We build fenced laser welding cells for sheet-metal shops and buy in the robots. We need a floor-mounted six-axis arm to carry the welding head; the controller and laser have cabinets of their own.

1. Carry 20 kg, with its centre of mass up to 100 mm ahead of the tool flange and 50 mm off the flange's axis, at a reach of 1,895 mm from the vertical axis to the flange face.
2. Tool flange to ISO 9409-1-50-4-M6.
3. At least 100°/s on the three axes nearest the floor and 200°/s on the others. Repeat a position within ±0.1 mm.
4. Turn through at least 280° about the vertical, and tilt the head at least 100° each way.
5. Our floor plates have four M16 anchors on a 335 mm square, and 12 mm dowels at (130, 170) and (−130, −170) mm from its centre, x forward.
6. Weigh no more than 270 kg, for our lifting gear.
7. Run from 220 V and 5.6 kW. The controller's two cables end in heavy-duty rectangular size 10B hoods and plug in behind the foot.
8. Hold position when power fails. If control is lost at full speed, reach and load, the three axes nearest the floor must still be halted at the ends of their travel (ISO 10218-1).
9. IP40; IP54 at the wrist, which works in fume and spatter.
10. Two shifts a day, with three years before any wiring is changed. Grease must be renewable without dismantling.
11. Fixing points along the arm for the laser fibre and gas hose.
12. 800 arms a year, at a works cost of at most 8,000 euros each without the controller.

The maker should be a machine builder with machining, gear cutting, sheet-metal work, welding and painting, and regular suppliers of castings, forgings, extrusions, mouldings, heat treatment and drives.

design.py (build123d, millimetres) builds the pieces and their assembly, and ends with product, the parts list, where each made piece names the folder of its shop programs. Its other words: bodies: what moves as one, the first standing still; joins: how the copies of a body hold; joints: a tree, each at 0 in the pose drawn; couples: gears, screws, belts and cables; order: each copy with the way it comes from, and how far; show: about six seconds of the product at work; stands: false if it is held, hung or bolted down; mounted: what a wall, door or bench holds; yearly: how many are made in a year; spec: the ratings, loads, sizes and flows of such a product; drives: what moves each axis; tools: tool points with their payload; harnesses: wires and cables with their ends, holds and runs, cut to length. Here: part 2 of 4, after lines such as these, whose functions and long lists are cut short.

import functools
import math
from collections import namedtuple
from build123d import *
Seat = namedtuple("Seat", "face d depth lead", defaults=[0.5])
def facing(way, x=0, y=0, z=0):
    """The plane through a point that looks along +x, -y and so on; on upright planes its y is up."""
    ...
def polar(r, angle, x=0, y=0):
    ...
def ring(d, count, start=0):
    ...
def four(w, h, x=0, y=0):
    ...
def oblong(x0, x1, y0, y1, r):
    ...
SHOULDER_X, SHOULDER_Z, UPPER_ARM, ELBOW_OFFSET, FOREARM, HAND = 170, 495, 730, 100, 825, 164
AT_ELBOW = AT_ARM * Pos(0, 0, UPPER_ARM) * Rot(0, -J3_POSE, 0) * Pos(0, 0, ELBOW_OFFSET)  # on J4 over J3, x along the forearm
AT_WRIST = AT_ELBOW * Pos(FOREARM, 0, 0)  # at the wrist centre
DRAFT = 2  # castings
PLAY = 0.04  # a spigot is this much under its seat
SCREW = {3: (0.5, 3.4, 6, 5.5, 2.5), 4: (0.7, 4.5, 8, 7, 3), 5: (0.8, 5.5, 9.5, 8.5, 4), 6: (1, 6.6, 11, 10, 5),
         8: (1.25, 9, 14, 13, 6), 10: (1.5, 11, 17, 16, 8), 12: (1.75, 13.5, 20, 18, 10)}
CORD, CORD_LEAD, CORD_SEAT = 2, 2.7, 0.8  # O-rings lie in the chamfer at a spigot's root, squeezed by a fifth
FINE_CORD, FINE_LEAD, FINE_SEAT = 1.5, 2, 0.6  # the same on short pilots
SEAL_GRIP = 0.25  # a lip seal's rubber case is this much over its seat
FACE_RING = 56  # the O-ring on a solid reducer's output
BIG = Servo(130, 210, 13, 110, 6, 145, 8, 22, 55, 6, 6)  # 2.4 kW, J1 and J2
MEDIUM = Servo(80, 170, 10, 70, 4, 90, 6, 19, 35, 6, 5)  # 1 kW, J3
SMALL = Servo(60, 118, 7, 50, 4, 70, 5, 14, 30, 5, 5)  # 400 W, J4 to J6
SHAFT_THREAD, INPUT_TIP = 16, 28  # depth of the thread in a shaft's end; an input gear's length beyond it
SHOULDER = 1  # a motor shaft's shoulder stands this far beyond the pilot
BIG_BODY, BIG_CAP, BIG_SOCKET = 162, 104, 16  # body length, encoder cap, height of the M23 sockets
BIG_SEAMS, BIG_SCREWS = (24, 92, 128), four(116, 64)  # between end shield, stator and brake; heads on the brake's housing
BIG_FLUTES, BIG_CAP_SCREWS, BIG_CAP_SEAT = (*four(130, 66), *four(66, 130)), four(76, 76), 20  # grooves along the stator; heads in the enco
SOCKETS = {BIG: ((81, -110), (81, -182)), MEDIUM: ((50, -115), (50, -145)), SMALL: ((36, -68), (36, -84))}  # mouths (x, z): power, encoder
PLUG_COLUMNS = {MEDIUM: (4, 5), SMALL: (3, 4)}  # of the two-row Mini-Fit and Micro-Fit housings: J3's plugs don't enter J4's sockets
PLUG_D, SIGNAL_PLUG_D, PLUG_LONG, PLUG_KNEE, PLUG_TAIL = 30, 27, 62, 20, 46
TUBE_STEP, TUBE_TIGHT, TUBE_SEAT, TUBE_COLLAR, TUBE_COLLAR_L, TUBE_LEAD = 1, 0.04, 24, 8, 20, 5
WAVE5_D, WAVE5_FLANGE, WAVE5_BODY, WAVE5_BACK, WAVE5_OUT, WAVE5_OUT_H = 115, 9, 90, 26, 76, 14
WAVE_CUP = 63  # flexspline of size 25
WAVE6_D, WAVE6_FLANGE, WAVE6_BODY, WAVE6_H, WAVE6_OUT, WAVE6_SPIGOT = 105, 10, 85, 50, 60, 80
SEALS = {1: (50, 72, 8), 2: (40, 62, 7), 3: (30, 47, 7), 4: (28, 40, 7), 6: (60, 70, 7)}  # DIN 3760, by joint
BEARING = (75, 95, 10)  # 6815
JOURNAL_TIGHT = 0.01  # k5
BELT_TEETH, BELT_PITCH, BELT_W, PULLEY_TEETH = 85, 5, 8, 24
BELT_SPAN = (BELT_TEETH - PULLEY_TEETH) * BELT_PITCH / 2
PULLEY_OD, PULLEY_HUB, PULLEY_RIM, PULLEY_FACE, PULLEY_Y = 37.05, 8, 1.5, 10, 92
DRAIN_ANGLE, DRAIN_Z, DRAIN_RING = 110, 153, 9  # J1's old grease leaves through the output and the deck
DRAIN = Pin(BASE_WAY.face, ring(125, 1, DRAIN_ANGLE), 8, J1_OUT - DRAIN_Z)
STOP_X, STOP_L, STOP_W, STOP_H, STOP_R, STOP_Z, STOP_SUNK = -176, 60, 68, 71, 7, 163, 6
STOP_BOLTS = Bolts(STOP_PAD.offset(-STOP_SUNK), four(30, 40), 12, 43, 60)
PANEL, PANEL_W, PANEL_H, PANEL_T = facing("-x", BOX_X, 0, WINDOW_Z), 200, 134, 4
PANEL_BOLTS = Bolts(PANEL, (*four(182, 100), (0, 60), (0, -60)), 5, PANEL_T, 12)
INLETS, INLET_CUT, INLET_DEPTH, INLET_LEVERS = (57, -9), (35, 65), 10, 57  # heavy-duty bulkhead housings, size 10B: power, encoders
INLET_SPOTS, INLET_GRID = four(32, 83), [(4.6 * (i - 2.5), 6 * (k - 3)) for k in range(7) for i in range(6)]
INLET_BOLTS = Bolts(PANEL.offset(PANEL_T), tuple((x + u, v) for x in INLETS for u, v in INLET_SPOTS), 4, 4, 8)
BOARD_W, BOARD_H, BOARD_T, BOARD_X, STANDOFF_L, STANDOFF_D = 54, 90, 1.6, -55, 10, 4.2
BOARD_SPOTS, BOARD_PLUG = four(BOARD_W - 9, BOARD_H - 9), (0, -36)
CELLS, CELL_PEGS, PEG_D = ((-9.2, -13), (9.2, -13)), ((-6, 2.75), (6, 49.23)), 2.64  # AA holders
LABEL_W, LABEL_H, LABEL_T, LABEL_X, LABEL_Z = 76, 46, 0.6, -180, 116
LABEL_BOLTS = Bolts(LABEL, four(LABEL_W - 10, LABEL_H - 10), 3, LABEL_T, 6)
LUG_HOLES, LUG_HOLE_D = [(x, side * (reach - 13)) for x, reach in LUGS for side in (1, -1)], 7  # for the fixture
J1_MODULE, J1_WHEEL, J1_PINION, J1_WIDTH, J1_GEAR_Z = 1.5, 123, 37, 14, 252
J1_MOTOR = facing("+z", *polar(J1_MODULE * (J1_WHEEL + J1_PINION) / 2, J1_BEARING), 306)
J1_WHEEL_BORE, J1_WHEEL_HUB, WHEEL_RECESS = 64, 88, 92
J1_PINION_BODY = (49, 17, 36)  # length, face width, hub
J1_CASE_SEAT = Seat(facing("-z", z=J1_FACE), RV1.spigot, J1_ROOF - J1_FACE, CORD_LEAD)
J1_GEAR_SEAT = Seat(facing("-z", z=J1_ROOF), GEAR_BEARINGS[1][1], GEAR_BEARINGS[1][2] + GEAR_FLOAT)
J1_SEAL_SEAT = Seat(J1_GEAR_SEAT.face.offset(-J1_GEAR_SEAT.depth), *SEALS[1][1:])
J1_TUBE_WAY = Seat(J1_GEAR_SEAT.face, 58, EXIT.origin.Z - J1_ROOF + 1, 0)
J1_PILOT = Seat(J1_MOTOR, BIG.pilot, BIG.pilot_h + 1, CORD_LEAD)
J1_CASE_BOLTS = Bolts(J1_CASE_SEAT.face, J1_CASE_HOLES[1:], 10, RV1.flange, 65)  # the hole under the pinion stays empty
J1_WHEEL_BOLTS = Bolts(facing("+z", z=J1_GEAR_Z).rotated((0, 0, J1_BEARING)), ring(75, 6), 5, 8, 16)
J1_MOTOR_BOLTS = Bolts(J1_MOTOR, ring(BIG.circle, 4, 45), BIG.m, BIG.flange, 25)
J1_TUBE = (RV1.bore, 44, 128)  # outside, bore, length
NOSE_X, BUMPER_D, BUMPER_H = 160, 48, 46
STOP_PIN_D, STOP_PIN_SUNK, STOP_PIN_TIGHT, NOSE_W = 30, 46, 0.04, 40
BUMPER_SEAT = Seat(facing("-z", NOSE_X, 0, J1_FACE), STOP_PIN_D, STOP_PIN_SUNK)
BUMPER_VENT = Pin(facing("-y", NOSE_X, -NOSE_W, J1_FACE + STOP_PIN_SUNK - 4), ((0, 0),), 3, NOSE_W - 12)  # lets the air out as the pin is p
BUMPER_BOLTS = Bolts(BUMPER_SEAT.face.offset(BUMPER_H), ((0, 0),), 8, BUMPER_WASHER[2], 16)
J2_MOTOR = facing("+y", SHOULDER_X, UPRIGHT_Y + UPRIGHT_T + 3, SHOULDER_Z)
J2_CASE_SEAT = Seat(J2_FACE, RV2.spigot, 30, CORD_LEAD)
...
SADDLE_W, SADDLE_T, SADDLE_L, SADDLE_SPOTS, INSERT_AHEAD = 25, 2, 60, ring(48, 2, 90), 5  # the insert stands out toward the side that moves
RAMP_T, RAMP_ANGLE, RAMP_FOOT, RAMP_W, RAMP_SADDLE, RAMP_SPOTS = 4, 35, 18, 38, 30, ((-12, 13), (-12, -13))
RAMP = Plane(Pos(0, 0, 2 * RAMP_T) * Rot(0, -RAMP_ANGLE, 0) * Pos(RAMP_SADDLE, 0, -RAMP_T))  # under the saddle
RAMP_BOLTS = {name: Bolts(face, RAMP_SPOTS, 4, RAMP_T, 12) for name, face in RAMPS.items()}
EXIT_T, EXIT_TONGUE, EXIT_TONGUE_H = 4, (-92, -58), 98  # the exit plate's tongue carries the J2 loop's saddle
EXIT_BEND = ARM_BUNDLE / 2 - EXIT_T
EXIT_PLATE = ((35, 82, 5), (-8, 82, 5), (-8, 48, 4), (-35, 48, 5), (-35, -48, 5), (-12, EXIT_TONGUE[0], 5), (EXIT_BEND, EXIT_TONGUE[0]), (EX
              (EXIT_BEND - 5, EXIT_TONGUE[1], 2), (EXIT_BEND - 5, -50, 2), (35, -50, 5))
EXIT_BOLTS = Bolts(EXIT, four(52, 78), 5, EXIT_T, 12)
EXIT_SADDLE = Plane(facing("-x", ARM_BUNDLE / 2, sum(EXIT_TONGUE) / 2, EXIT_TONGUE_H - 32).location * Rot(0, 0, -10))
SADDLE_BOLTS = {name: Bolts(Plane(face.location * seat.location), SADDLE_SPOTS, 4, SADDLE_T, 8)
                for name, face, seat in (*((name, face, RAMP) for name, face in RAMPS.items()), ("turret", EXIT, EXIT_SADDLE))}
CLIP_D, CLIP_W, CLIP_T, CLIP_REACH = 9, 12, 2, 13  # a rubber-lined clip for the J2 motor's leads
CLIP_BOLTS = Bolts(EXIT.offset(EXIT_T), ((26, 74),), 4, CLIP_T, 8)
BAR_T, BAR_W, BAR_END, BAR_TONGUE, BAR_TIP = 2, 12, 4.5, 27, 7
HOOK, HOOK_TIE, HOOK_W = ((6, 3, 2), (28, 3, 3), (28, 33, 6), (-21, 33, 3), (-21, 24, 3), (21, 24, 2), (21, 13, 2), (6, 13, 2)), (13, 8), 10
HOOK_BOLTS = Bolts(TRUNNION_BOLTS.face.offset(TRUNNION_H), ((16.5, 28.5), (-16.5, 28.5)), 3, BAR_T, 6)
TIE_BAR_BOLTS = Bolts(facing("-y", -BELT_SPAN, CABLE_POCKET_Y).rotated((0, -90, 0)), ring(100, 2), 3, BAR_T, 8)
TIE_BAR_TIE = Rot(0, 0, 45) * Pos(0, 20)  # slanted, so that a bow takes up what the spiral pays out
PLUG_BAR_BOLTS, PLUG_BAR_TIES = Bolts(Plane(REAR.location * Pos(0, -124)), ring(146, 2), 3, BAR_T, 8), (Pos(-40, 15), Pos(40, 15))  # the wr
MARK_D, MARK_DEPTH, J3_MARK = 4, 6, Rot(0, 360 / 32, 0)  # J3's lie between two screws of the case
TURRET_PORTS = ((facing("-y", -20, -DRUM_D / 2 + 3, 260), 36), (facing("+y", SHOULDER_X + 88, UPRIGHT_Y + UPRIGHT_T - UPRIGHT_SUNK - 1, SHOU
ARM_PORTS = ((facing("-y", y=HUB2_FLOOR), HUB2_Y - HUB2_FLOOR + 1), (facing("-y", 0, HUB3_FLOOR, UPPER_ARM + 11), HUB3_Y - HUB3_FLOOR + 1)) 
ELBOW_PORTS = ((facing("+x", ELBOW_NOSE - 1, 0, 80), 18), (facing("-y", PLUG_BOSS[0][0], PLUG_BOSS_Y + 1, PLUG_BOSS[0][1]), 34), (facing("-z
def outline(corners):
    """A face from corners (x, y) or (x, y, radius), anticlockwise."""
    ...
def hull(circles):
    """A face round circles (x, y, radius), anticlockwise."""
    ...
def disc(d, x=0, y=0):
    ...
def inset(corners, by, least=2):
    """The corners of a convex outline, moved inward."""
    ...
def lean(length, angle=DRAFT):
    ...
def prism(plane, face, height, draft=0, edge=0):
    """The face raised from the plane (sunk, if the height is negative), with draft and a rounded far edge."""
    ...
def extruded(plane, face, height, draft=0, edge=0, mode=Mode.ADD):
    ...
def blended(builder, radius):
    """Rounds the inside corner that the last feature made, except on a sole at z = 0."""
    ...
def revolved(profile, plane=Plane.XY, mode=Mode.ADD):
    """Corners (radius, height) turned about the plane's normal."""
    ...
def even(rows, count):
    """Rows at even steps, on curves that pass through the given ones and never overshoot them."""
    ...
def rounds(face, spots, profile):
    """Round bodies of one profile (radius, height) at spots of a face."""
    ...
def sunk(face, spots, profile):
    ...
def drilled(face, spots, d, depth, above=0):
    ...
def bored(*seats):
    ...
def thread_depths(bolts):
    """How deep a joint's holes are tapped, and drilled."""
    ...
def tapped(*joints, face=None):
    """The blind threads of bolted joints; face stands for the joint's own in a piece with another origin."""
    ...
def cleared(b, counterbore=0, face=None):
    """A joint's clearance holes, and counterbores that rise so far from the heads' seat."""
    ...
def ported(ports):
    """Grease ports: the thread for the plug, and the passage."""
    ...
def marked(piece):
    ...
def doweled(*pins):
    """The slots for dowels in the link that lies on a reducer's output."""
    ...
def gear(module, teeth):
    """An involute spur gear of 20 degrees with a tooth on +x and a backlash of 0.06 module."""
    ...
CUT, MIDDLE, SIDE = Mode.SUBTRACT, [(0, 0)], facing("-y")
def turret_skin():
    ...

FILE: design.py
@functools.cache
def turret_room():  # the J1 pinion's well
    with BuildPart() as room:
        extruded(J1_MOTOR.offset(10), disc(68), -77, edge=4)
    return room.part


def make_turret():
    with BuildPart() as turret:
        add(turret_skin())
        add(turret_room(), mode=CUT)
        bored(J1_CASE_SEAT, J1_GEAR_SEAT, J1_SEAL_SEAT, J1_TUBE_WAY, J1_PILOT, J2_CASE_SEAT, J2_SEAL_SEAT, J2_SHAFT_WAY, J2_PILOT, BUMPER_SEAT)
        tapped(J1_CASE_BOLTS, J1_MOTOR_BOLTS, J2_CASE_BOLTS, J2_MOTOR_BOLTS, EXIT_BOLTS)
        for seat in J2_STOPS:
            tapped(J2_STOP_BOLTS, face=seat)
            drilled(seat, J2_STOP_DOWEL.spots, J2_STOP_DOWEL.d, J2_STOP_HOLE)
        drilled(*BUMPER_VENT)
        drilled(J1_CASE_SEAT.face, LUG_HOLES, LUG_HOLE_D, 22)
        drilled(ZERO_BOSS, MIDDLE, MARK_D, ZERO_BOSS_T)
        ported(TURRET_PORTS)
        marked("turret")
    return turret.part


def arm_section(z, half, outer, inner, edge):
    """A rounded box that leans in to both sides of the parting at x = 0."""
    d = lean(half, 1.5)
    return Pos(0, 0, z) * outline(((0, outer), (half, outer + d, edge), (half, inner - d, edge), (0, inner), (-half, inner - d, edge), (-half, outer + d, edge)))


def arm_end(row, way, fall):
    """Rows that close the arm round a hub; its outer side falls away toward the tip."""
    z, r, outer, inner = row
    return [(z + way * r * math.sin(t), r * math.cos(t), outer + fall * math.sin(t), inner) for t in (math.radians(a) for a in range(11, 89, 11))]


@functools.cache
def upper_arm_skin():
    rows = [*arm_end(ARM_ROWS[0], -1, 24)[::-1], *ARM_ROWS, *arm_end(ARM_ROWS[-1], 1, 9)]
    with BuildPart() as skin:
        loft([arm_section(*row, min(ARM_EDGE, 0.55 * row[1])) for row in even(rows, 58)])
        extruded(HUB2_SEAT.face.offset(5), disc(HUB2_D), -75)
        revolved(((0, 5), (0, -22), (HUB3_D / 2 - 28, -22), (HUB3_D / 2, -12, 3), (HUB3_D / 2, 5)), HUB3_SEAT.face)
        loft([facing("+x", x).location * outline(oblong(y, HUB3_Y + 2, HUB_RIB_Z - half, HUB_RIB_Z + half, 2)) for x, y, half in ((58, -172, 4.5), (84, -134, 3))], ruled=True)
        extruded(ELBOW_BUFFER_SEATS[0].face, hull(((0, 0, ELBOW_BUFFER_D / 2 + 3), (48, 20, 24), (0, 40, 20))), -12)
        extruded(Plane(ELBOW_BUFFER_SEATS[1].face.location * Pos(0, 0, 3) * Rot(0, -DRAFT, 0)), hull(((0, 0, 22), (-30, 0, 34))), -37, edge=4)
        for pad in ARM_PADS:
            extruded(pad, outline(((0, -13), (34, -12, 5), (34, 12, 5), (0, 13), (-34, 12, 5), (-34, -12, 5))), -14)
            blended(skin, 2)
        extruded(HUB2_SEAT.face, disc(230), 30, mode=CUT)
        extruded(HUB3_SEAT.face, disc(300), 30, mode=CUT)
        for way in ("+x", "-x"):  # the lug that meets the J2 buffers
            side = 1 if way == "+x" else -1
            extruded(facing(way), hull(((-side * 30, LUG_R, 13), (-side * 84, LUG_R - 12, 30))), LUG_W / 2, 3, 4)
            extruded(facing(way), hull(((-side * (J2_STOP_H + 18), LUG_R, 14), (-side * 86, LUG_R - 11, 27))), LUG_ROOT / 2, 3, 8)
    return skin.part


def arm_windows():
    """Floor and outline of the recess in each hub; both open into the hollow."""
    return ((facing("-y", y=HUB2_FLOOR), hull(((0, 0, HUB2_RECESS / 2), (0, 58, 46)))),
            (facing("-y", 0, HUB3_FLOOR, UPPER_ARM), hull(((0, 0, HUB3_RECESS / 2), (0, NOTCH_Z - UPPER_ARM, NOTCH_W / 2)))))


@functools.cache
def upper_arm_room():
    with BuildPart() as room:
        loft([arm_section(*row, 8) for row in even(ARM_ROOM_ROWS, 20)])
        extruded(ELBOW_BUFFER_SEATS[0].face, disc(48), -ELBOW_CORE_SUNK - ELBOW_BUFFER_WALL, 20, mode=CUT)  # a boss for the buffer's screw
        for floor, window in arm_windows():
            depth = 205 + floor.origin.Y
            extruded(floor.offset(depth), window, -depth, edge=3)
    return room.part


def make_upper_arm():
    with BuildPart() as arm:
        add(upper_arm_skin())
        add(upper_arm_room(), mode=CUT)
        bored(HUB2_SEAT, HUB3_SEAT, *ELBOW_BUFFER_SEATS)
        cleared(J2_OUT_BOLTS, 5)
        cleared(J3_OUT_BOLTS, 5)
        doweled(J2_DOWEL, J3_DOWEL)
        ported(ARM_PORTS)
        tapped(ELBOW_BUFFER_BOLTS, ARM_SIDE_BOLTS, ARM_EARTH_BOLTS, RAMP_BOLTS["shoulder"], RAMP_BOLTS["arm"])
        for b in ARM_PAD_BOLTS:
            drilled(b.face, b.spots, b.m, b.length + 8)  # through the outer wall only
        for b in DRESS_BOLTS:
            drilled(b.face, b.spots, 14, 0, above=12)
        drilled(DRESS_BOLTS[0].face, DRESS_BOLTS[0].spots, DRESS_BOLTS[0].m, 14)
        tapped(DRESS_BOLTS[1])
        marked("arm")
    return arm.part


def elbow_corners(x, half, top, top_half, upper, lower, bottom, bottom_half, edge):
    side = ((bottom_half, bottom + lean(bottom_half), edge), (half, lower, edge), (half, upper, edge), (top_half, top - lean(top_half), 0.7 * edge))
    return ((0, bottom, 0), *side, (0, top, 0), *((-y, z, r) for y, z, r in side[::-1]))


@functools.cache
def elbow_skin():
    with BuildPart() as skin:
        loft([facing("+x", row[0]).location * outline(elbow_corners(*row)) for row in even(ELBOW_ROWS, 14)])
        extruded(GLAND.offset(-30), disc(GLAND_PLATE_D + 15), 30, 10)
        blended(skin, 6)
        extruded(SIDE, disc(2 * BARREL_R, 0, -ELBOW_OFFSET), -ELBOW_FACE_Y, DRAFT)  # J3 barrel
        extruded(SIDE, hull(TOWER), -TOWER_Y, 1.5)  # motor side
        for x0, x1, top, half in TOP_PADS:
            for side in (1, -1):
                extruded(SIDE, outline(oblong(x0, x1, top - 40, top, 5)), side * half, DRAFT, 2)
        extruded(SIDE, outline(SIDE_PAD), -SIDE_PAD_Y, DRAFT, 3)
        extruded(SIDE.offset(-52), outline(SIDE_RIB), 52 - SIDE_RIB_Y, 8, 2)
        extruded(SIDE.offset(60), disc(*CHEEK), -CHEEK_Y - 60, 25, 3)
        extruded(SIDE.offset(64), hull(PLUG_BOSS), -PLUG_BOSS_Y - 64, 20, 2)
        for seat in DOG_SEATS:
            extruded(seat.face.offset(ELBOW_FACE_Y), hull(((0, 0, DOG_D / 2 + 7), (-30, 0, DOG_D / 2 + 9))), -ELBOW_FACE_Y, 1.5)
        split(bisect_by=REAR, keep=Keep.BOTTOM)
    return skin.part


@functools.cache
def elbow_room():
    with BuildPart() as room:
        loft([facing("+x", row[0]).location * outline(inset(elbow_corners(*row), ELBOW_WALL, 6)) for row in even(ELBOW_ROWS, 14)])
        split(bisect_by=REAR.offset(-ELBOW_WALL - 4), keep=Keep.BOTTOM)
        split(bisect_by=J4_MOTOR.offset(3), keep=Keep.TOP)
        split(bisect_by=facing("+x", -66), keep=Keep.TOP)
        extruded(J3_MOTOR_SPOT.face.offset(-1), disc(2 * BARREL_R - 14), -60, mode=CUT)  # the wall between J3 motor and reducer
        extruded(SIDE_COVER_BOLTS.face.offset(10), outline(inset(SIDE_COVER.rim, 16, 8)), J3_MOTOR_SPOT.face.origin.Y - TOWER_Y - 10)
        extruded(REAR.offset(10), outline(inset(REAR_COVER.rim, 15, 10)), -30)
        for seat in DOG_SEATS:  # bosses for the dogs' screws
            extruded(seat.face, disc(DOG_D + 4), -44, DRAFT, 6, mode=CUT)
        extruded(GLAND.offset(10), disc(60), -40)
        extruded(J4_MOTOR.offset(5), disc(44), -48, edge=3)  # the J4 pinion's well
    return room.part


def make_elbow_housing():
    with BuildPart() as elbow:
        add(elbow_skin())
        add(elbow_room(), mode=CUT)
        extruded(J4_MOTOR, outline(J4_MOTOR_SPOT), 60, mode=CUT)
        for b in TOP_PAD_BOLTS:
            drilled(b.face, b.spots, 14, 0, above=12)
        bored(J3_CASE_SEAT, J3_SEAL_SEAT, J3_SHAFT_WAY, J3_MOTOR_SPOT, J3_PILOT, J4_CASE_SEAT, J4_GEAR_SEAT, J4_SEAL_SEAT, J4_TUBE_WAY, J4_PILOT, *DOG_SEATS)
        tapped(J3_CASE_BOLTS, J3_MOTOR_BOLTS, J4_CASE_BOLTS, J4_MOTOR_BOLTS, GLAND_BOLTS, DOG_BOLTS, REAR_COVER_BOLTS, SIDE_COVER_BOLTS,
               PLUG_BAR_BOLTS, BRACKET_BOLTS["motors"], BRACKET_BOLTS["elbow"], *TOP_PAD_BOLTS)
        ported(ELBOW_PORTS)
        marked("elbow")
    return elbow.part


@functools.cache
def forearm_skin():
    start, end = FOREARM_SEAT.face.origin.X, NECK_SEAT.face.origin.X
    with BuildPart() as skin:
        revolved(((0, start), (FOREARM_D / 2, start), (FOREARM_D / 2, start + 32, 24), (FOREARM_ROOT / 2, start + 51, 26),
                  (FOREARM_TIP / 2, end - NECK_T - 4, 5), (NECK_D / 2, end - NECK_T, 3), (NECK_D / 2, end), (0, end)), facing("+x"))
        extruded(FOREARM_BOSS.face.offset(-14), disc(FOREARM_BOSS.d + 4), 14, 10)
    return skin.part


@functools.cache
def forearm_room():
    start, end = FOREARM_SEAT.face.origin.X, NECK_SEAT.face.origin.X
    root, tip = FOREARM_ROOT / 2 - FOREARM_WALL, FOREARM_TIP / 2 - FOREARM_WALL
    with BuildPart() as room:
        revolved(((0, start - 10), (root, start - 10), (root, start + 54), (tip, end - NECK_T - 4), (tip, end + 10), (0, end + 10)), facing("+x"))
    return room.part


def make_forearm():
    with BuildPart() as forearm:
        add(forearm_skin())
        add(forearm_room(), mode=CUT)
        bored(FOREARM_SEAT, NECK_SEAT, NECK_ROOM)
        neck = facing("-x", FOREARM + NECK_X)
        revolved(oblong(NECK_BACK / 2, NECK_D, NECK_BOLTS.grip, NECK_BOLTS.grip + 8, 0), neck, CUT)
        add([prism(floor, outline(NICHE), 25) for floor in NICHES], mode=CUT)
        cleared(J4_OUT_BOLTS)
        doweled(J4_DOWEL)
        cleared(NECK_BOLTS, face=neck)
        tapped(FOREARM_BOSS_BOLTS)
        drilled(NECK_SEAT.face, NECK_DOWEL, DOWEL_D, DOWEL_L / 2 + 1)
        marked("forearm")
    return forearm.part


def wrist_section(x, y0, y1, half, edge):
    d = lean(half)
    return facing("+x", x).location * outline(((y0, 0), (y0 + d, -half, edge), (y1 - d, -half, edge), (y1, 0), (y1 - d, half, edge), (y0 + d, half, edge)))


def fork_gap(x0):
    """The room between the cheeks, from x0 forward; it opens to both sides of the parting at z = 0."""
    with BuildPart() as gap:
        for side in (1, -1):
            wide = lean(CHEEK_R + 5, 1.5)
            extruded(Plane.XY.offset(side * (CHEEK_R + 5)), outline(oblong(x0 - wide, 120, -FORK_GAP - wide, FORK_GAP + wide, 14)), -side * (CHEEK_R + 5), 1.5)
    return gap.part


@functools.cache
def wrist_skin():
    with BuildPart() as skin:
        extruded(facing("-y", y=FAR_Y), hull(OVAL), FAR_Y - NEAR_Y)
        add(fork_gap(NECK_X - 20), mode=CUT)
        loft([wrist_section(*row) for row in even(WRIST_ROWS, 12)])
        add(fork_gap(FORK_X), mode=CUT)
        revolved(((0, -3), (NECK_D / 2, -3), (NECK_D / 2, 19, 3), (40, 27), (0, 27)), facing("+x", NECK_X))
        extruded(WRIST_BOSS.face.offset(-12), disc(WRIST_BOSS.d + 4), 12, 10)
    return skin.part


@functools.cache
def wrist_room():
    with BuildPart() as room:
        extruded(facing("-y", -BELT_SPAN, NEAR_Y), outline(oblong(-47, 46, -43, 43, 20)), NEAR_Y - BELT_POCKET_Y + 19, edge=6)
        extruded(facing("-y", -BELT_SPAN, BELT_POCKET_Y + 10), outline(oblong(-42, 41, -33, 33, 6)), 40)  # the J5 motor's way in
        extruded(facing("+x", NECK_X - 10), outline(oblong(-27, 27, -15, 25, 18)), 40)  # the cables' way
        loft([wrist_section(NECK_X + 24, -38, 42, 33, 26), wrist_section(-BELT_SPAN - 30, -50, 56, 40, 14)])
    return room.part


def pocket_oval():
    return hull([(x, y, r - CHEEK_RIM) for x, y, r in OVAL])

def make_wrist_fork():
    with BuildPart() as wrist:
        add(wrist_skin())
        add(wrist_room(), mode=CUT)
        spigot = (NECK_SPIGOT - NECK_PLAY) / 2
        revolved(((spigot, 0), (NECK_D, 0), (NECK_D, 3), (spigot - 0.5, 3), (spigot, 2.5)), NECK_BOLTS.face, CUT)
        extruded(facing("-y", y=BELT_POCKET_Y), pocket_oval(), BELT_POCKET_Y - FAR_Y, mode=CUT)
        extruded(facing("-y", y=CABLE_POCKET_Y), pocket_oval(), CABLE_POCKET_Y - NEAR_Y, mode=CUT)
        bored(J5_FLANGE_ROOM, J5_CASE_SEAT, BEARING_SEAT)
        drilled(J5_FACE, J5_CASE_BOLTS.spots, J5_CASE_BOLTS.m, J5_CASE_SEAT.depth)
        tapped(NECK_BOLTS, J5_PLATE_BOLTS, NEAR_COVER_BOLTS, FAR_COVER_BOLTS, WRIST_BOSS_BOLTS, TIE_BAR_BOLTS, BRACKET_BOLTS["wrist"])
        drilled(NECK_BOLTS.face, NECK_DOWEL, DOWEL_D, DOWEL_L / 2 + 1)
        marked("fork")
    return wrist.part


@functools.cache
def tilt_skin():
    corners = ((TILT_FRONT + 20, TILT_H / 2 + 1.5, 10), (TILT_BACK, TILT_H / 2 - 2, 32), (TILT_BACK, 2 - TILT_H / 2, 32), (TILT_FRONT + 20, -TILT_H / 2 - 1.5, 10))
    with BuildPart() as skin:
        for side in (1, -1):
            extruded(SIDE, outline(corners), side * TILT_W / 2, 1.5, 4)
        split(bisect_by=ADAPTER, keep=Keep.BOTTOM)
    return skin.part


@functools.cache
def tilt_room():
    with BuildPart() as room:
        extruded(SIDE.offset(-TILT_ROOM_W / 2), outline(oblong(TILT_BACK + 9, TILT_FRONT + 40, -TILT_ROOM_H / 2, TILT_ROOM_H / 2, 22)), TILT_ROOM_W)
        fillet(room.edges().filter_by(Plane.XZ), 8)
        split(bisect_by=ADAPTER.offset(10), keep=Keep.BOTTOM)
    return room.part


def make_tilt_housing():
    with BuildPart() as tilt:
        add(tilt_skin())
        add(tilt_room(), mode=CUT)
        bored(TILT_SEAT, TRUNNION_SEAT, TILT_SPOT)
        cleared(J5_OUT_BOLTS)
        doweled(J5_DOWEL)
        tapped(TRUNNION_BOLTS, ADAPTER_BOLTS)
        drilled(ADAPTER, ADAPTER_DOWELS, DOWEL_D, DOWEL_L / 2 + 1)
        marked("tilt")
    return tilt.part


# ================================================================ moulded covers

def niches(spots, height, wall=0):
    """The screws' niches in a cover's side; with a wall, what they take from the room inside."""
    r = COVER_NICHE / 2 + wall
    sunk(Plane.XY, spots, ((0, height + 1), (0, -2 if wall else COVER_SEAT), (r, -2 if wall else COVER_SEAT), (r + lean(height), height + 1)))


def wrist_cover_body(wall=0):
    with BuildPart() as body:
        extruded(Plane.XY, hull([(x + BELT_SPAN / 2, y, r - wall) for x, y, r in OVAL]), OVAL_H - wall, 3, OVAL_EDGE - wall)
        niches(OVAL_SPOTS, OVAL_H, wall)
    return body.part


def facet_cover_body(cover, wall=0):
    with BuildPart() as body:
        loft([outline(inset(cover.rim, wall * 1.1)), Pos(0, 0, cover.height - wall) * outline(inset(cover.crown, wall * 0.7))], ruled=True)
        fillet(body.faces().sort_by(Axis.Z)[-1].edges(), cover.edge - wall)
        niches(cover.spots, cover.height, wall)
    return body.part


def collars(spots, height):
    return rounds(Plane.XY, spots, oblong(0, COLLAR_D / 2, -height, 0, 0))


def shelled(body, spots, collar=0):
    with BuildPart() as cover:
        add(body())
        add(body(COVER_WALL), mode=CUT)
        if collar:
            add(collars(spots, collar))
        drilled(Plane.XY.offset(COVER_SEAT), spots, SCREW[4][1], COVER_SEAT + collar)
    return cover.part


def make_wrist_cover():
    return shelled(wrist_cover_body, OVAL_SPOTS, COLLAR_H)


def make_rear_cover():
    return shelled(functools.partial(facet_cover_body, REAR_COVER), REAR_COVER.spots)


def make_side_cover():
    return shelled(functools.partial(facet_cover_body, SIDE_COVER), SIDE_COVER.spots)


# ================================================================ turned and milled pieces

def tube_profile(d, bore, length):
    """From the collar's end along the outside, and back through the bore."""
    track, seat, collar, inner, end = d / 2, (d + TUBE_STEP + TUBE_TIGHT) / 2, (d + TUBE_COLLAR) / 2, bore / 2, -TUBE_COLLAR_L
    return ((inner + 3, end), (collar - 1, end), (collar, end + 1), (collar, 0), (seat, 0), (seat, TUBE_SEAT), (track, TUBE_SEAT + 2),
            (track, length - TUBE_LEAD), (inner + 1.1, length), (inner + 0.6, length), (inner, length - 2), (inner, end + 6))


def make_cable_tube(sizes):
    with BuildPart() as tube:
        revolved(tube_profile(*sizes))
    return tube.part


def make_j1_cable_tube():
    return make_cable_tube(J1_TUBE)


def make_j4_cable_tube():
    return make_cable_tube(J4_TUBE)


def keyway_depth(s):
    """From the axis to the floor of a hub's keyway, DIN 6885."""
    return s.shaft / 2 + s.key / 2 - 0.2


def keyed_bore(s, start, end):
    drilled(Plane.XY.offset(end), MIDDLE, s.shaft, end - start)
    extruded(Plane.XY.offset(start), outline(oblong(0, keyway_depth(s), -s.key / 2, s.key / 2, 0)), end - start, mode=CUT)


def make_wheel(module, teeth, width, bore, bolts):
    with BuildPart() as wheel:
        extruded(Plane.XY, gear(module, teeth), width)
        bored(Seat(facing("-z"), bore, width))
        if bolts.grip < width:  # the screw heads lie in a recess
            drilled(Plane.XY.offset(width), MIDDLE, WHEEL_RECESS, width - bolts.grip)
        cleared(bolts, face=Plane.XY)
    return wheel.part


def make_j1_wheel():
    return make_wheel(J1_MODULE, J1_WHEEL, J1_WIDTH, J1_WHEEL_BORE, J1_WHEEL_BOLTS)


def make_j4_wheel():
    return make_wheel(J4_MODULE, J4_WHEEL, J4_WIDTH, J4_WHEEL_BORE, J4_WHEEL_BOLTS)


def make_pinion(motor, module, teeth, length, width, hub):
    with BuildPart() as pinion:
        extruded(Plane.XY, disc(hub), length - width)
        extruded(Plane.XY.offset(length - width), gear(module, teeth), width)
        bored(Seat(facing("-z"), motor.shaft, length))
        keyed_bore(motor, 0, length)
    return pinion.part


def make_j1_pinion():
    return make_pinion(BIG, J1_MODULE, J1_PINION, *J1_PINION_BODY)


def make_j4_pinion():
    return make_pinion(SMALL, J4_MODULE, J4_PINION, *J4_PINION_BODY)


def trunnion_profile():  # the bearing seat is ground to k5
    spigot, seat, bore, shoulder = (TRUNNION_SEAT.d - TRUNNION_PLAY) / 2, (BEARING[0] + JOURNAL_TIGHT) / 2, TRUNNION_BORE / 2, -CABLE_POCKET_Y - TILT_W / 2
    return ((bore + 1, -4), (spigot - 0.5, -4), (spigot, -3.5), (spigot, 0), (seat - 0.5, 0), (seat, 0.5), (seat, shoulder), (TRUNNION_COLLAR / 2, shoulder),
            (TRUNNION_COLLAR / 2, TRUNNION_H), (bore + 3, TRUNNION_H), (bore, TRUNNION_H - 3), (bore, -3))


def make_trunnion():
    with BuildPart() as trunnion:
        revolved(trunnion_profile())
        cleared(TRUNNION_BOLTS, 5, Plane.XY)
        tapped(HOOK_BOLTS, face=Plane.XY.offset(TRUNNION_H))
    return trunnion.part


def make_bearing_spacer():
    return make_sleeve(*SPACER)


def seal_cap_profile():
    seal, mouth, depth = SEALS[6][1] / 2, FLANGE_D / 2 + 0.5, CAP_PILOT + SEALS[6][2] + 1
    return (seal + FINE_LEAD, 0), (CAP_D / 2, 0), (CAP_D / 2, CAP_H - 0.8), (CAP_D / 2 - 0.8, CAP_H), (mouth, CAP_H), (mouth, depth), (seal, depth), (seal, FINE_LEAD)


def make_seal_cap():
    with BuildPart() as cap:
        revolved(seal_cap_profile())
        cleared(CAP_BOLTS, 4, Plane.XY)
        marked("cap")
    return cap.part


def tool_flange_profile():
    spigot, neck, rim, recess = (FLANGE_SPIGOT - PLAY) / 2, SEALS[6][0] / 2, FLANGE_D / 2, FLANGE_RECESS / 2
    return ((0, -3), (spigot - 0.5, -3), (spigot, -2.5), (spigot, 0), (neck - 0.7, 0), (neck, 2), (neck, FLANGE_H - 10), (rim, FLANGE_H - 10), (rim, FLANGE_H - 0.5),
            (rim - 0.5, FLANGE_H), (recess + 0.5, FLANGE_H), (recess, FLANGE_H - 0.5), (recess, FLANGE_H - 6), (0, FLANGE_H - 6))


def make_tool_flange():
    with BuildPart() as flange:
        revolved(tool_flange_profile())
        cleared(FLANGE_BOLTS, FLANGE_H - FLANGE_BOLTS.grip, Plane.XY)
        tapped(TOOL_BOLTS)
        drilled(TOOL_BOLTS.face, TOOL_DOWEL, TOOL_DOWEL_D, 8)
        doweled(FLANGE_SLOT)
    return flange.part


def stop_dog_profile():
    r, spigot, hole, head = DOG_D / 2, (DOG_SPIGOT - PLAY) / 2, SCREW[DOG_BOLTS.m][1] / 2, SCREW[DOG_BOLTS.m][2] / 2
    return ((hole, -DOG_SUNK), (spigot - 0.5, -DOG_SUNK), (spigot, 0.5 - DOG_SUNK), (spigot, 0), (r, 0), (r, DOG_H - 2), (r - 2, DOG_H),
            (head, DOG_H), (head, DOG_BOLTS.grip), (hole, DOG_BOLTS.grip))


def make_stop_dog():
    with BuildPart() as dog:
        revolved(stop_dog_profile())
    return dog.part


def make_j6_adapter():
    with BuildPart() as adapter:
        with BuildSketch():
            RectangleRounded(TILT_W, TILT_H, 9)
        extrude(amount=ADAPTER_T)
        top = Plane.XY.offset(ADAPTER_T)
        bored(ADAPTER_SEAT, ADAPTER_PILOT)
        cleared(ADAPTER_BOLTS, 6, Plane.XY)
        drilled(top, J6_MOTOR_BOLTS.spots + J6_CASE_BOLTS.spots, SMALL.m, ADAPTER_T)
        drilled(top, ADAPTER_DOWELS[:1], DOWEL_D, ADAPTER_T)
        doweled(ADAPTER_SLOT)
    return adapter.part


def make_stop_block():
    with BuildPart() as block:
        with BuildSketch():
            RectangleRounded(STOP_L, STOP_W, STOP_R)
        extrude(amount=STOP_H)
        cleared(STOP_BOLTS, STOP_H - STOP_BOLTS.grip, Plane.XY)
    return block.part


def stop_pin_profile():
    r = (STOP_PIN_D + STOP_PIN_TIGHT) / 2
    return (0, -STOP_PIN_SUNK), (r - 1, -STOP_PIN_SUNK), (r, 3 - STOP_PIN_SUNK), (r, BUMPER_H - 1), (r - 1, BUMPER_H), (0, BUMPER_H)


def make_stop_pin():
    with BuildPart() as pin:
        revolved(stop_pin_profile())
        tapped(BUMPER_BOLTS, face=Plane.XY.offset(BUMPER_H))
    return pin.part


def j2_stop_shape():
    """An arc about J2; its ends lie parallel to the lug's flank."""
    inner, outer = ([polar(r, side * (J2_STOP_LEAD - math.degrees(math.asin((LUG_W / 2 + BUFFER_T) / r)))) for side in (-1, 0, 1)] for r in J2_STOP_RADII)
    return Face(Wire([Edge.make_three_point_arc(*outer), Edge.make_line(outer[2], inner[2]), Edge.make_three_point_arc(*inner[::-1]), Edge.make_line(inner[0], outer[0])]))


def make_j2_stop():  # tapped at both ends, so that one piece serves both ends of the range
    with BuildPart() as stop:
        extruded(Plane.XY, j2_stop_shape(), J2_STOP_H)
        cleared(J2_STOP_BOLTS, J2_STOP_H - J2_STOP_BOLTS.grip)
        drilled(*J2_STOP_DOWEL[:3], 0, above=J2_STOP_HOLE)
        tapped(*BUFFER_BOLTS)
    return stop.part


# ================================================================ sheet pieces

def make_connector_plate():
    with BuildPart() as plate:
        with BuildSketch():
            RectangleRounded(PANEL_W, PANEL_H, 6)
            with Locations([(x, 0) for x in INLETS]):
                RectangleRounded(*INLET_CUT, 2, mode=CUT)
        extrude(amount=PANEL_T)
        cleared(PANEL_BOLTS, face=Plane.XY)
        drilled(Plane.XY.offset(PANEL_T), INLET_BOLTS.spots, INLET_BOLTS.m, PANEL_T)
        drilled(Plane.XY.offset(PANEL_T), [(BOARD_X + x, y) for x, y in BOARD_SPOTS], STANDOFF_D, PANEL_T)
    return plate.part


def make_gland_plate():
    with BuildPart() as plate:
        with BuildSketch():
            Circle(GLAND_PLATE_D / 2)
            Circle(GLAND_M / 2 + 0.25, mode=CUT)
        extrude(amount=GLAND_PLATE_T)
        cleared(GLAND_BOLTS, face=Plane.XY)
    return plate.part


def make_j5_motor_plate():
    with BuildPart() as plate:
        with BuildSketch():
            add(outline(((33, 32, 4), (22, 51, 4), (-22, 51, 4), (-33, 32, 4), (-33, -32, 4), (-22, -51, 4), (22, -51, 4), (33, -32, 4))))
            Circle(SMALL.pilot / 2 + 0.15, mode=CUT)
            with Locations((J5_SLOT / 2 - 2, 0)), Locations(*J5_PLATE_BOLTS.spots):  # slots for tensioning the belt
                SlotCenterToCenter(J5_SLOT, SCREW[5][1], mode=CUT)
        extrude(amount=J5_PLATE_T)
        drilled(Plane.XY.offset(J5_PLATE_T), J5_MOTOR_BOLTS.spots, SMALL.m, J5_PLATE_T)
    return plate.part


def make_cable_bracket():  # the notches keep the cable tie on the tongue
    b, t = BRACKET, BRACKET.t
    with BuildPart() as bracket:
        extruded(SIDE.offset(-b.tongue / 2), outline(((0, 0, 2 * t), (b.foot, 0), (b.foot, t), (t, t, t), (t, b.height), (0, b.height))), b.tongue)
        extruded(Plane.XY, outline(oblong(b.foot - 10, b.foot, -b.wide / 2, b.wide / 2, 2)), t)
        with Locations([(t / 2, side * b.tongue / 2, z) for z in b.notches for side in (1, -1)]):
            Box(t, 2 * NOTCH_DEPTH, b.notch, mode=CUT)
        drilled(Plane.XY.offset(t), b.spots, SCREW[b.m][1], t)
    return bracket.part


def make_clamp_bracket():
    with BuildPart() as bracket:
        extruded(Plane.XY, outline(((0, RAMP_W / 2), (-RAMP_FOOT, RAMP_W / 2, 3), (-RAMP_FOOT, -RAMP_W / 2, 3), (0, -RAMP_W / 2))), RAMP_T)
        revolve(bracket.faces().sort_by(Axis.X)[-1], Axis((0, 0, 2 * RAMP_T), (0, -1, 0)), RAMP_ANGLE)
        extruded(RAMP, outline(ramp_corners(-RAMP_SADDLE)), -RAMP_T)
        cleared(RAMP_BOLTS["box"], face=Plane.XY)
        drilled(RAMP, SADDLE_SPOTS, 4, RAMP_T)
    return bracket.part


def ramp_corners(start, radius=0):
    """A clamp bracket's outline in the flat, about the saddle's middle."""
    side = ((start, -RAMP_W / 2, radius), (-SADDLE_W / 2, -RAMP_W / 2, 2), (-SADDLE_W / 2, -SADDLE_L / 2, 3), (SADDLE_W / 2, -SADDLE_L / 2, 3))
    return (*side, *((x, -y, r) for x, y, r in side[::-1]))


def make_exit_plate():
    t, x, (front, back) = EXIT_T, EXIT_BEND, EXIT_TONGUE
    with BuildPart() as plate:
        with BuildSketch():
            add(outline(EXIT_PLATE))
            Circle(GLAND_M / 2 + 0.25, mode=CUT)
        extrude(amount=t)
        revolve(facing("+x", x).location * outline(oblong(front, back, 0, t, 0)), Axis((x, 0, 2 * t), (0, -1, 0)), 90)
        extruded(facing("+x", x + t), outline(((back, 2 * t), (back, EXIT_TONGUE_H, 5), (front, EXIT_TONGUE_H, 5), (front, 2 * t))), t)
        cleared(EXIT_BOLTS, face=Plane.XY)
        drilled(Plane.XY.offset(t), CLIP_BOLTS.spots, CLIP_BOLTS.m, t)
        drilled(EXIT_SADDLE, SADDLE_SPOTS, 4, t)
    return plate.part


def make_trunnion_bracket():
    with BuildPart() as hook:
        with BuildSketch():
            add(outline(HOOK))
            with Locations(HOOK_TIE), Locations(*ring(HOOK_W, 2, 90)):
                Rectangle(BRACKET.notch, 2 * NOTCH_DEPTH, mode=CUT)
        extrude(amount=BAR_T)
        cleared(HOOK_BOLTS, face=Plane.XY)
    return hook.part


def make_bar(bolts, ties):  # a strip between two screws, with a notched tongue for each cable tie
    with BuildPart() as bar:
        with BuildSketch():
            RectangleRounded(math.dist(*bolts.spots) + 2 * BAR_END, BAR_W, 4)
            with Locations(*ties), Locations((0, BAR_TIP - BAR_TONGUE / 2)):
                RectangleRounded(BAR_W, BAR_TONGUE, 2)
            with Locations(*ties), Locations(*ring(BAR_W, 2)):
                Rectangle(2 * NOTCH_DEPTH, BRACKET.notch, mode=CUT)
        extrude(amount=BAR_T)
        cleared(bolts, face=Plane.XY)
    return bar.part


def make_tie_bar():
    return make_bar(TIE_BAR_BOLTS, [TIE_BAR_TIE])


def make_plug_bar():
    return make_bar(PLUG_BAR_BOLTS, PLUG_BAR_TIES)


def make_cover_gasket():
    with BuildPart() as gasket:
        middle = facing("+z", BELT_SPAN / 2)
        extruded(middle, hull(OVAL), GASKET_T)
        extruded(middle, pocket_oval(), GASKET_T, mode=CUT)
        drilled(Plane.XY.offset(GASKET_T), OVAL_SPOTS, COLLAR_D, GASKET_T)
    return gasket.part


def make_battery_board():
    with BuildPart() as board:
        with BuildSketch():
            Rectangle(BOARD_W, BOARD_H)
            with Locations(*BOARD_SPOTS):
                Circle(1.6, mode=CUT)
            with Locations(*CELLS), Locations(*CELL_PEGS):
                Circle(PEG_D / 2, mode=CUT)
        extrude(amount=BOARD_T)
    return board.part


def make_rating_plate():
    with BuildPart() as plate:
        with BuildSketch():
            RectangleRounded(LABEL_W, LABEL_H, 3)
        extrude(amount=LABEL_T)
        cleared(LABEL_BOLTS, face=Plane.XY)
    return plate.part


# ================================================================ bought units

def make_servo_case(s):
    """Stator, brake and encoder; the mounting face is z = 0, the sockets look along +x."""
    half, body, spot = s.frame / 2, BIG_BODY if s is BIG else s.length - 20, s.circle / math.sqrt(8)
    with BuildPart() as case:
        with BuildSketch():
            RectangleRounded(s.frame, s.frame, s.frame / 12)
        extrude(amount=-body)
        with BuildSketch(Plane.XY.offset(-s.flange)):  # the corners are cut back for the screws
            with Locations(*four(s.frame, s.frame)):
                RectangleRounded(*[s.frame - 2 * spot + SCREW[s.m][2] + 2] * 2, s.m * 0.8)
        extrude(amount=-body, mode=CUT)
        if s is BIG:
            with BuildSketch(*(Plane.XY.offset(-z) for z in BIG_SEAMS)):
                Rectangle(s.frame + 2, s.frame + 2)
                Rectangle(s.frame - 2, s.frame - 2, mode=CUT)
            extrude(amount=-1, mode=CUT)
            drilled(Plane.XY.offset(-BIG_SEAMS[0]), BIG_FLUTES, 3, body)
            add(rounds(facing("-z", z=-body), BIG_SCREWS, oblong(0, 3.5, 0, 3, 0)))
        cap = BIG_CAP / 2 if s is BIG else half - 5
        extruded(Plane.XY.offset(-body), outline(oblong(-cap, cap, -cap, cap, 0.7 * cap)), body - s.length, 2, s.frame / 16)
        if s is BIG:
            seat = facing("-z", z=-body - BIG_CAP_SEAT)
            drilled(seat, BIG_CAP_SCREWS, 12, 0, above=s.length - body)
            add(rounds(seat, BIG_CAP_SCREWS, oblong(0, 3, 0, 3, 0)))
        extruded(Plane.XY, disc(s.pilot - PLAY), s.pilot_h, edge=0.5)
        drilled(Plane.XY, ring(s.circle, 4, 45), SCREW[s.m][1], s.flange)
        for k, (x, z) in enumerate(SOCKETS[s]):
            mouth = facing("+x", x, 0, z)
            if s is BIG:  # M23 sockets on square bases
                extruded(mouth, disc(23), -35)
                extruded(mouth.offset(4 - BIG_SOCKET), outline(oblong(-16, 16, -16, 16, 3)), -24)
            else:  # Mini-Fit and Micro-Fit sockets
                pitch, ends, h = ((4.2, 1.4, 9.8), (3, 1.1, 7.1))[k]
                w = pitch * PLUG_COLUMNS[s][k] + ends
                extruded(mouth, outline(oblong(-w / 2 - 2, w / 2 + 2, -h / 2 - 2, h / 2 + 2, 1)), -18)
                extruded(mouth, outline(oblong(-w / 2, w / 2, -h / 2, h / 2, 0)), -9.5, mode=CUT)
        revolved(rotor_profile(s, 0.04), mode=CUT)
    return case.part


def rotor_profile(s, play=0):
    journal, core, front, back = s.shaft / 2 + 2 + play, s.frame / 4 + 10 * play, play - 2 * s.flange, -0.6 * s.length - play
    return (0, 14 - s.length - play), (journal, 14 - s.length - play), (journal, back), (core, back), (core, front), (journal, front), (journal, s.pilot_h + SHOULDER), (0, s.pilot_h + SHOULDER)


def keyed_shaft(s, start, end):
    extruded(Plane.XY.offset(start), disc(s.shaft - 0.01), end - start, edge=0.5)
    key_start, key_end = sorted((start, end))
    extruded(Plane.XY.offset(key_start + 3), outline(oblong(s.shaft / 2 - 2, keyway_depth(s) - 0.3, -s.key / 2, s.key / 2, 0)), key_end - key_start - 5)


def make_servo_rotor(s):
    with BuildPart() as rotor:
        revolved(rotor_profile(s))
        keyed_shaft(s, s.pilot_h + SHOULDER, s.shaft_l)
        drilled(Plane.XY.offset(s.shaft_l), MIDDLE, s.end_m, SHAFT_THREAD)
    return rotor.part


def carrier_profile(rv, play=0):
    """A cycloidal unit's output carrier, with the collar that its main bearings hold."""
    core = min(rv.out, rv.spigot - 14) / 2 - 2 + play
    out = (rv.out - PLAY) / 2 + play
    return ((0, -rv.spigot_h), (core, -rv.spigot_h), (core, -2 - play), (core + 6, -2 - play), (core + 6, 6 + play), (core, 6 + play),
            (core, rv.out_h - 24 - play), (out, rv.out_h - 24 - play), (out, rv.out_h - 0.5), (out - 0.5, rv.out_h), (0, rv.out_h))


def make_cycloid_case(rv, bolts):
    with BuildPart() as case:
        extruded(Plane.XY, disc(rv.d), rv.flange, edge=0.5)
        if rv.body_h > rv.flange:
            extruded(Plane.XY, disc(rv.body), rv.body_h, edge=1)
        extruded(Plane.XY, disc(rv.spigot - PLAY), -rv.spigot_h, edge=0.5)
        revolved(carrier_profile(rv, 0.04), mode=CUT)
        drilled(Plane.XY.offset(rv.flange), bolts.spots, SCREW[bolts.m][1], rv.flange)
        if bolts.grip < rv.flange:
            drilled(Plane.XY.offset(rv.flange), bolts.spots, SCREW[bolts.m][2], rv.flange - bolts.grip)
    return case.part


def sleeve_profile(rv, play=0):
    """Where a hollow unit's centre gear runs in the carrier."""
    r = rv.bore / 2 + 7 + play
    return (0, -16), (r, -16), (r, -play), (r + 4, -play), (r + 4, 8 + play), (0, 8 + play)


def make_cycloid_output(j, rv, hollow=False):
    _, bolts, pin = OUTPUTS[j]
    with BuildPart() as output:
        revolved(carrier_profile(rv))
        face, through = Plane.XY.offset(rv.out_h), rv.out_h + rv.spigot_h
        drilled(face, MIDDLE, rv.bore, through)
        drilled(face, out_spots(j, bolts), bolts.m, thread_depths(bolts)[0])
        drilled(face, out_spots(j, pin), pin.d, pin.length / 2)
        if j == 1:  # the grease's way to the base, with the recess for its O-ring
            drilled(face, out_spots(j, DRAIN), DRAIN.d, through)
            drilled(face, out_spots(j, DRAIN), DRAIN_RING + 2 * CORD + 0.4, 0.8 * CORD)
        if hollow:
            bored(Seat(face, rv.bore + TUBE_STEP, through, FINE_LEAD))
            revolved(sleeve_profile(rv, 0.04), mode=CUT)
        else:  # groove for the O-ring inside the bolt circle
            revolved(oblong(FACE_RING / 2 - 0.3, FACE_RING / 2 + CORD + 0.3, -0.8 * CORD, 0, 0), face, CUT)
    return output.part


def make_centre_gear(rv, seat, hub, pilot, bolts, shoulder, bearing):
    """The input of a hollow unit; the flange for its wheel and the shoulder for its second bearing lie so far behind the unit's seat."""
    with BuildPart() as centre:
        revolved(sleeve_profile(rv))
        extruded(Plane.XY.offset(-seat), disc(hub), 11)
        extruded(Plane.XY.offset(-seat), disc(pilot - PLAY), seat - shoulder, edge=0.3)
        extruded(Plane.XY.offset(-shoulder), disc(bearing[0] + JOURNAL_TIGHT), -bearing[2], edge=0.5)
        drilled(Plane.XY, MIDDLE, rv.bore + 3, shoulder + bearing[2], above=10)
        drilled(facing("-z", z=-seat), bolts.spots, bolts.m, 11)
    return centre.part


def make_input_gear(s, seal):
    """The input of a solid unit; z = 0 is the motor's face."""
    with BuildPart() as shaft:
        start = s.pilot_h + SHOULDER
        revolved(((0, start), (seal[0] / 2, start), (seal[0] / 2, s.shaft_l + 6), (seal[0] / 2 - 1.5, s.shaft_l + 10), (0, s.shaft_l + 10)))
        extruded(Plane.XY.offset(s.shaft_l + 10), gear(1.25, 17), INPUT_TIP - 10)
        keyed_bore(s, start, s.shaft_l + 2)
        drilled(Plane.XY.offset(s.shaft_l + INPUT_TIP), MIDDLE, SCREW[s.end_m][1], INPUT_TIP)
    return shaft.part


def wave_output_profile(d, face, rim, play=0):
    """A strain wave unit's output ring in its crossed rollers, and the flexspline cup down to its rim."""
    r, cup = (d - PLAY) / 2 + play, WAVE_CUP / 2 + 5 * play
    return ((0, rim), (cup, rim), (cup, face - 13 - play), (r + 4, face - 13 - play), (r + 4, face - 7 + play), (r, face - 7 + play), (r, face), (0, face))


def make_j5_reducer_case():
    with BuildPart() as case:
        extruded(Plane.XY, disc(WAVE5_D), -WAVE5_FLANGE, edge=0.5)
        extruded(Plane.XY.offset(-WAVE5_BACK), disc(WAVE5_BODY - PLAY), WAVE5_BACK + 10, edge=0.5)
        revolved(wave_output_profile(WAVE5_OUT, WAVE5_OUT_H, -20.04, 0.04), mode=CUT)
        drilled(Plane.XY, MIDDLE, 20.06, WAVE5_BACK)
        drilled(Plane.XY, J5_CASE_BOLTS.spots, SCREW[4][1], WAVE5_FLANGE)
    return case.part


def make_j5_reducer_output():
    with BuildPart() as output:
        revolved(wave_output_profile(WAVE5_OUT, WAVE5_OUT_H, -19))
        drilled(Plane.XY, MIDDLE, WAVE_CUP - 2, 19)
        drilled(Plane.XY.offset(WAVE5_OUT_H), J5_OUT_BOLTS.spots, 6, 11)
        drilled(Plane.XY.offset(WAVE5_OUT_H), out_spots(5, J5_DOWEL), DOWEL_D, DOWEL_L / 2)
    return output.part


def make_j5_wave_generator():
    with BuildPart() as shaft:
        extruded(Plane.XY.offset(-20), disc(WAVE_CUP - 2.1), 11)
        seat = J5_FACE.origin.Y - PULLEY_Y
        extruded(Plane.XY.offset(-0.04), disc(20), seat + 0.04)
        keyed_shaft(SMALL, seat + 1, seat - 21)
    return shaft.part

def make_j6_reducer_case():
    with BuildPart() as case:
        extruded(Plane.XY, disc(WAVE6_D), WAVE6_FLANGE, edge=0.5)
        extruded(Plane.XY, disc(WAVE6_BODY), WAVE6_H)
        extruded(Plane.XY, disc(WAVE6_SPIGOT - PLAY), -4, edge=0.5)
        extruded(Plane.XY.offset(WAVE6_H), disc(SEALS[6][1] - PLAY), CAP_PILOT, edge=0.5)
        revolved(wave_output_profile(WAVE6_OUT, WAVE6_H, 4, 0.04), mode=CUT)
        drilled(Plane.XY.offset(WAVE6_H + CAP_PILOT), MIDDLE, WAVE6_OUT + 2, CAP_PILOT + 1)
        drilled(Plane.XY.offset(5), MIDDLE, WAVE_CUP - 1, 10)  # passes over the wave generator
        cleared(J6_CASE_BOLTS, face=Plane.XY)
        drilled(Plane.XY.offset(WAVE6_H), CAP_BOLTS.spots, 3, 7)
    return case.part


def make_j6_reducer_output():
    with BuildPart() as output:
        revolved(wave_output_profile(WAVE6_OUT, WAVE6_H, 7))
        drilled(Plane.XY.offset(32), MIDDLE, WAVE_CUP - 2, 25)
        drilled(Plane.XY.offset(WAVE6_H), MIDDLE, FLANGE_SPIGOT, 3.5)
        drilled(Plane.XY.offset(WAVE6_H), FLANGE_BOLTS.spots, FLANGE_BOLTS.m, 14)
        drilled(Plane.XY.offset(WAVE6_H), FLANGE_DOWEL, FLANGE_DOWEL_D, FLANGE_DOWEL_L / 2)
    return output.part


def make_j6_wave_generator():
    """Keyed to the motor's shaft, and drawn against its shoulder by the end screw."""
    with BuildPart() as generator:
        start, end = SMALL.pilot_h + SHOULDER - ADAPTER_T, SMALL.shaft_l + 1 - ADAPTER_T
        extruded(Plane.XY.offset(start), disc(26), end - start)
        extruded(Plane.XY.offset(7), disc(WAVE_CUP - 2.1), end - 8, edge=0.5)
        keyed_bore(SMALL, start, end)
    return generator.part


def make_pulley():
    with BuildPart() as pulley:
        extruded(Plane.XY, disc(29), PULLEY_HUB)
        for z in (PULLEY_HUB, PULLEY_HUB + PULLEY_RIM + PULLEY_FACE):
            extruded(Plane.XY.offset(z), disc(42), PULLEY_RIM)
        with BuildSketch(Plane.XY.offset(PULLEY_HUB + PULLEY_RIM)):
            Circle(PULLEY_OD / 2)
            with PolarLocations(PULLEY_OD / 2, PULLEY_TEETH):
                add(outline(((0.3, 1.62), (-2.16, 1.52, 1.48), (-2.16, -1.52, 1.48), (0.3, -1.62))), mode=CUT)  # HTD 5M groove
        extrude(amount=PULLEY_FACE)
        keyed_bore(SMALL, 0, 25)
        for way in ("+x", "+y"):
            extruded(facing(way, z=PULLEY_HUB / 2), disc(5), 15, mode=CUT)
    return pulley.part


def make_belt():
    r = PULLEY_TEETH * BELT_PITCH / (2 * math.pi)

    def along(s, h):  # s along the pitch line, h outside it
        side, s = divmod(s, BELT_TEETH * BELT_PITCH / 2)
        x, y = (s, r + h) if s < BELT_SPAN else polar(r + h, 90 - math.degrees((s - BELT_SPAN) / r), BELT_SPAN)
        return (BELT_SPAN - x, -y) if side else (x, y)

    half = ((0.58, -2.51), (1.07, -2.18), (1.44, -1.54), (1.8, -0.57))  # HTD 5M tooth
    tooth = [(-u, h) for u, h in half[::-1]] + list(half)
    with BuildPart() as belt:
        middle = Plane.XY.offset(-BELT_W / 2)
        extruded(middle, hull(((0, 0, r + 1.17), (BELT_SPAN, 0, r + 1.17))), BELT_W)
        extruded(middle, outline([along((k + 0.5) * BELT_PITCH + u, h) for k in range(BELT_TEETH) for u, h in tooth][::-1]), BELT_W, mode=CUT)
    return belt.part


def make_lip_seal(d, outside, w):
    """The air side lies on z = 0; the sprung lip is drawn as it lies on its shaft."""
    r, o = d / 2, (outside + SEAL_GRIP) / 2
    with BuildPart() as seal:
        revolved(((r + 1.5, 0), (o - 0.4, 0), (o, 0.7), (o, w), (o - 1.5, w), (o - 1.5, 2), (r + 2.4, 2), (r + 2.4, w - 0.4), (r + 1.4, w - 0.4),
                  (r, 0.75 * w), (r, 0.65 * w), (r + 1.4, 2)))
    return seal.part


def make_bearing_ring(sizes, outer):
    bore, d, w = sizes
    middle, gap = (2 * bore + d) / 6, 0.03 if outer else 0
    with BuildPart() as race:
        edge = d / 2 if outer else bore / 2
        revolved(((edge, 0, 0.6), (edge, w, 0.6), (middle + gap, w), (middle + gap, 0.7 * w + gap), (middle + 2 + gap, 0.7 * w + gap),
                  (middle + 2 + gap, 0.3 * w - gap), (middle + gap, 0.3 * w - gap), (middle + gap, 0)))
    return race.part


@functools.cache
def make_o_ring(bore, cord=CORD):
    with BuildPart() as o_ring:
        Torus((bore + cord) / 2, cord / 2)
    return o_ring.part


def hexagon(across):
    return outline(ring(across / math.cos(math.pi / 6), 6))


@functools.cache
def make_screw(m, length, washer=0):
    head, key = SCREW[m][3:]
    with BuildPart() as screw:
        revolved(((0, -length), (m / 2 - 0.5, -length), (m / 2, 0.5 - length), (m / 2, 0), (head / 2, 0), (head / 2, 0.9 * m), (head / 2 - 0.1 * m, m), (0, m)))
        extruded(Plane.XY.offset(m), hexagon(key), -0.55 * m, mode=CUT)
        if washer:
            extruded(Plane.XY, disc(2 * m), -washer)
    return screw.part


def make_set_screw(m, length):
    with BuildPart() as screw:
        extruded(Plane.XY, disc(m), -length)
        extruded(Plane.XY, hexagon(m / 2), -length / 2, mode=CUT)
    return screw.part


def make_sleeve(bore, d, length):
    """A washer, bush, standoff or, without a bore, dowel."""
    with BuildPart() as sleeve:
        revolved(oblong(bore / 2, d / 2, 0, length, 0))
    return sleeve.part


def make_buffer(shape, height, seat, bolts):
    """Polyurethane on a steel core, which stands out below it."""
    with BuildPart() as buffer:
        extruded(Plane.XY, shape, height, edge=3)
        extruded(Plane.XY, disc(seat.d - PLAY), -seat.depth, edge=0.5)
        cleared(bolts._replace(spots=MIDDLE), seat.depth + height - bolts.grip, Plane.XY.offset(-seat.depth))
    return buffer.part


def make_j2_buffer():
    with BuildPart() as pad:
        extruded(Plane.XY, outline(oblong(-BUFFER_W / 2, BUFFER_W / 2, -J2_STOP_H / 2, J2_STOP_H / 2, 3)), BUFFER_T, edge=2)
        cleared(BUFFER_BOLTS[0], BUFFER_T - BUFFER_BOLTS[0].grip, Plane.XY)
    return pad.part


def make_motor_plug(d, angled):
    """z = 0 is the socket's mouth."""
    r = d / 2
    with BuildPart() as plug:
        if angled:
            extruded(Plane.XY.offset(-10), disc(d), PLUG_KNEE + r + 10, edge=6)
            extruded(facing("+x", z=PLUG_KNEE), disc(d - 6), PLUG_TAIL, 4, 2)
        else:
            revolved(((0, -10), (r + 1, -10), (r + 1, 10), (r - 1, 12), (r - 1, 34), (r + 1, 36), (r + 1, 50), (r - 6, PLUG_LONG), (0, PLUG_LONG)))
        drilled(Plane.XY, MIDDLE, 23, 10)
    return plug.part


def make_inlet():
    with BuildPart() as inlet:
        extruded(Plane.XY, outline(oblong(-21.5, 21.5, -46.5, 46.5, 4)), INLET_BOLTS.grip)
        extruded(Plane.XY, outline(oblong(-20, 20, -36, 36, 4)), 29)
        extruded(Plane.XY.offset(18), outline(oblong(-17, 17, -33, 33, 2)), 11, mode=CUT)
        extruded(Plane.XY, outline(oblong(-17, 17, -32, 32, 2)), -INLET_DEPTH)  # the contact insert
        for end in (Plane.XY, Plane.XY.rotated((0, 0, 180))):  # locking levers, which straddle the body
            extruded(end.offset(34), outline(oblong(-INLET_LEVERS / 2, INLET_LEVERS / 2, 30, 36, 0)), 6)
            for x in (-INLET_LEVERS / 2, 19):
                extruded(end.offset(10), outline(oblong(x, x + INLET_LEVERS / 2 - 19, 16, 31, 0)), 30)
        add(rounds(Plane.XY.offset(18), INLET_GRID, oblong(0, 0.8, 0, 8, 0)))
        cleared(INLET_BOLTS._replace(spots=INLET_SPOTS), face=Plane.XY)
    return inlet.part


def make_gland():
    r, thread, way = ARM_BUNDLE / 2, GLAND_M / 2, GLAND_WAY / 2
    with BuildPart() as gland:
        revolved(((way, -11), (thread, -11), (thread, 0), (29, 0), (29, GLAND_COLLAR, 3), (thread, GLAND_COLLAR), (thread, INSERT_L - 1), (r + 1, INSERT_L - 1),
                  (r, INSERT_L - 2), (r, 0), (way, 0)))
    return gland.part


def make_gland_cap(long):
    """It screws down on the insert; the long one has a ribbed spout for the sleeve."""
    thread, mouth = GLAND_M / 2, (GLAND_MOUTH if long else GLAND_WAY) / 2
    spout = ((21, 27), (23, 28), (23, 33), (21, 34), (20, GLAND_H), (mouth, GLAND_H, 3)) if long else ((mouth, EXIT_CAP_H, 2),)
    with BuildPart() as cap:
        revolved(((thread, GLAND_COLLAR + 1), (24, GLAND_COLLAR + 1), (24, EXIT_CAP_H - 2), (21, EXIT_CAP_H), *spout, (mouth, INSERT_L - 0.2), (thread, INSERT_L - 0.2)))
    return cap.part


def make_saddle():
    r, end = ARM_BUNDLE / 2, facing("+x", -SADDLE_W / 2)
    with BuildPart() as saddle:
        extruded(Plane.XY, outline(oblong(-SADDLE_W / 2, SADDLE_W / 2, -SADDLE_L / 2, SADDLE_L / 2, 3)), SADDLE_T)
        extruded(end, hull(((0, r, r + SADDLE_T), (0, -r, r + SADDLE_T))), SADDLE_W)
        extruded(end, hull(((0, r, r), (0, -r, r))), SADDLE_W, mode=CUT)
        split(bisect_by=Plane.XY, keep=Keep.TOP)
        cleared(SADDLE_BOLTS["box"], face=Plane.XY)
    return saddle.part


def make_lead_clip():
    end, r = SIDE.offset(-CLIP_W / 2), CLIP_D / 2 + CLIP_T
    with BuildPart() as clip:
        extruded(end, outline(oblong(-CLIP_REACH, CLIP_W / 2, 0, CLIP_T, 0)), CLIP_W)
        extruded(end, disc(2 * r, -CLIP_REACH, r), CLIP_W)
        extruded(end, disc(CLIP_D, -CLIP_REACH, r), CLIP_W, mode=CUT)
        drilled(Plane.XY.offset(CLIP_T), MIDDLE, SCREW[CLIP_BOLTS.m][1], CLIP_T)
    return clip.part


def make_gland_nut():
    with BuildPart() as nut:
        extruded(Plane.XY, hexagon(46), -5)
        drilled(Plane.XY, MIDDLE, GLAND_M, 5)
    return nut.part


# ================================================================ places

def turned(face, x_dir=None):
    """The place on the same face that looks the other way."""
    return Plane(face.origin, x_dir or face.x_dir, -face.z_dir).location


AT_MOTOR = {1: turned(J1_MOTOR, (0, -1, 0)), 2: turned(J2_MOTOR, (0, 0, -1)), 3: AT_ELBOW * turned(J3_MOTOR, (0, 0, 1)), 4: AT_ELBOW * turned(J4_MOTOR, (0, 1, 0)),
            5: AT_WRIST * J5_PLATE.location, 6: AT_WRIST * turned(J6_MOTOR_BOLTS.face)}
MOTORS = {1: BIG, 2: BIG, 3: MEDIUM, 4: SMALL, 5: SMALL, 6: SMALL}
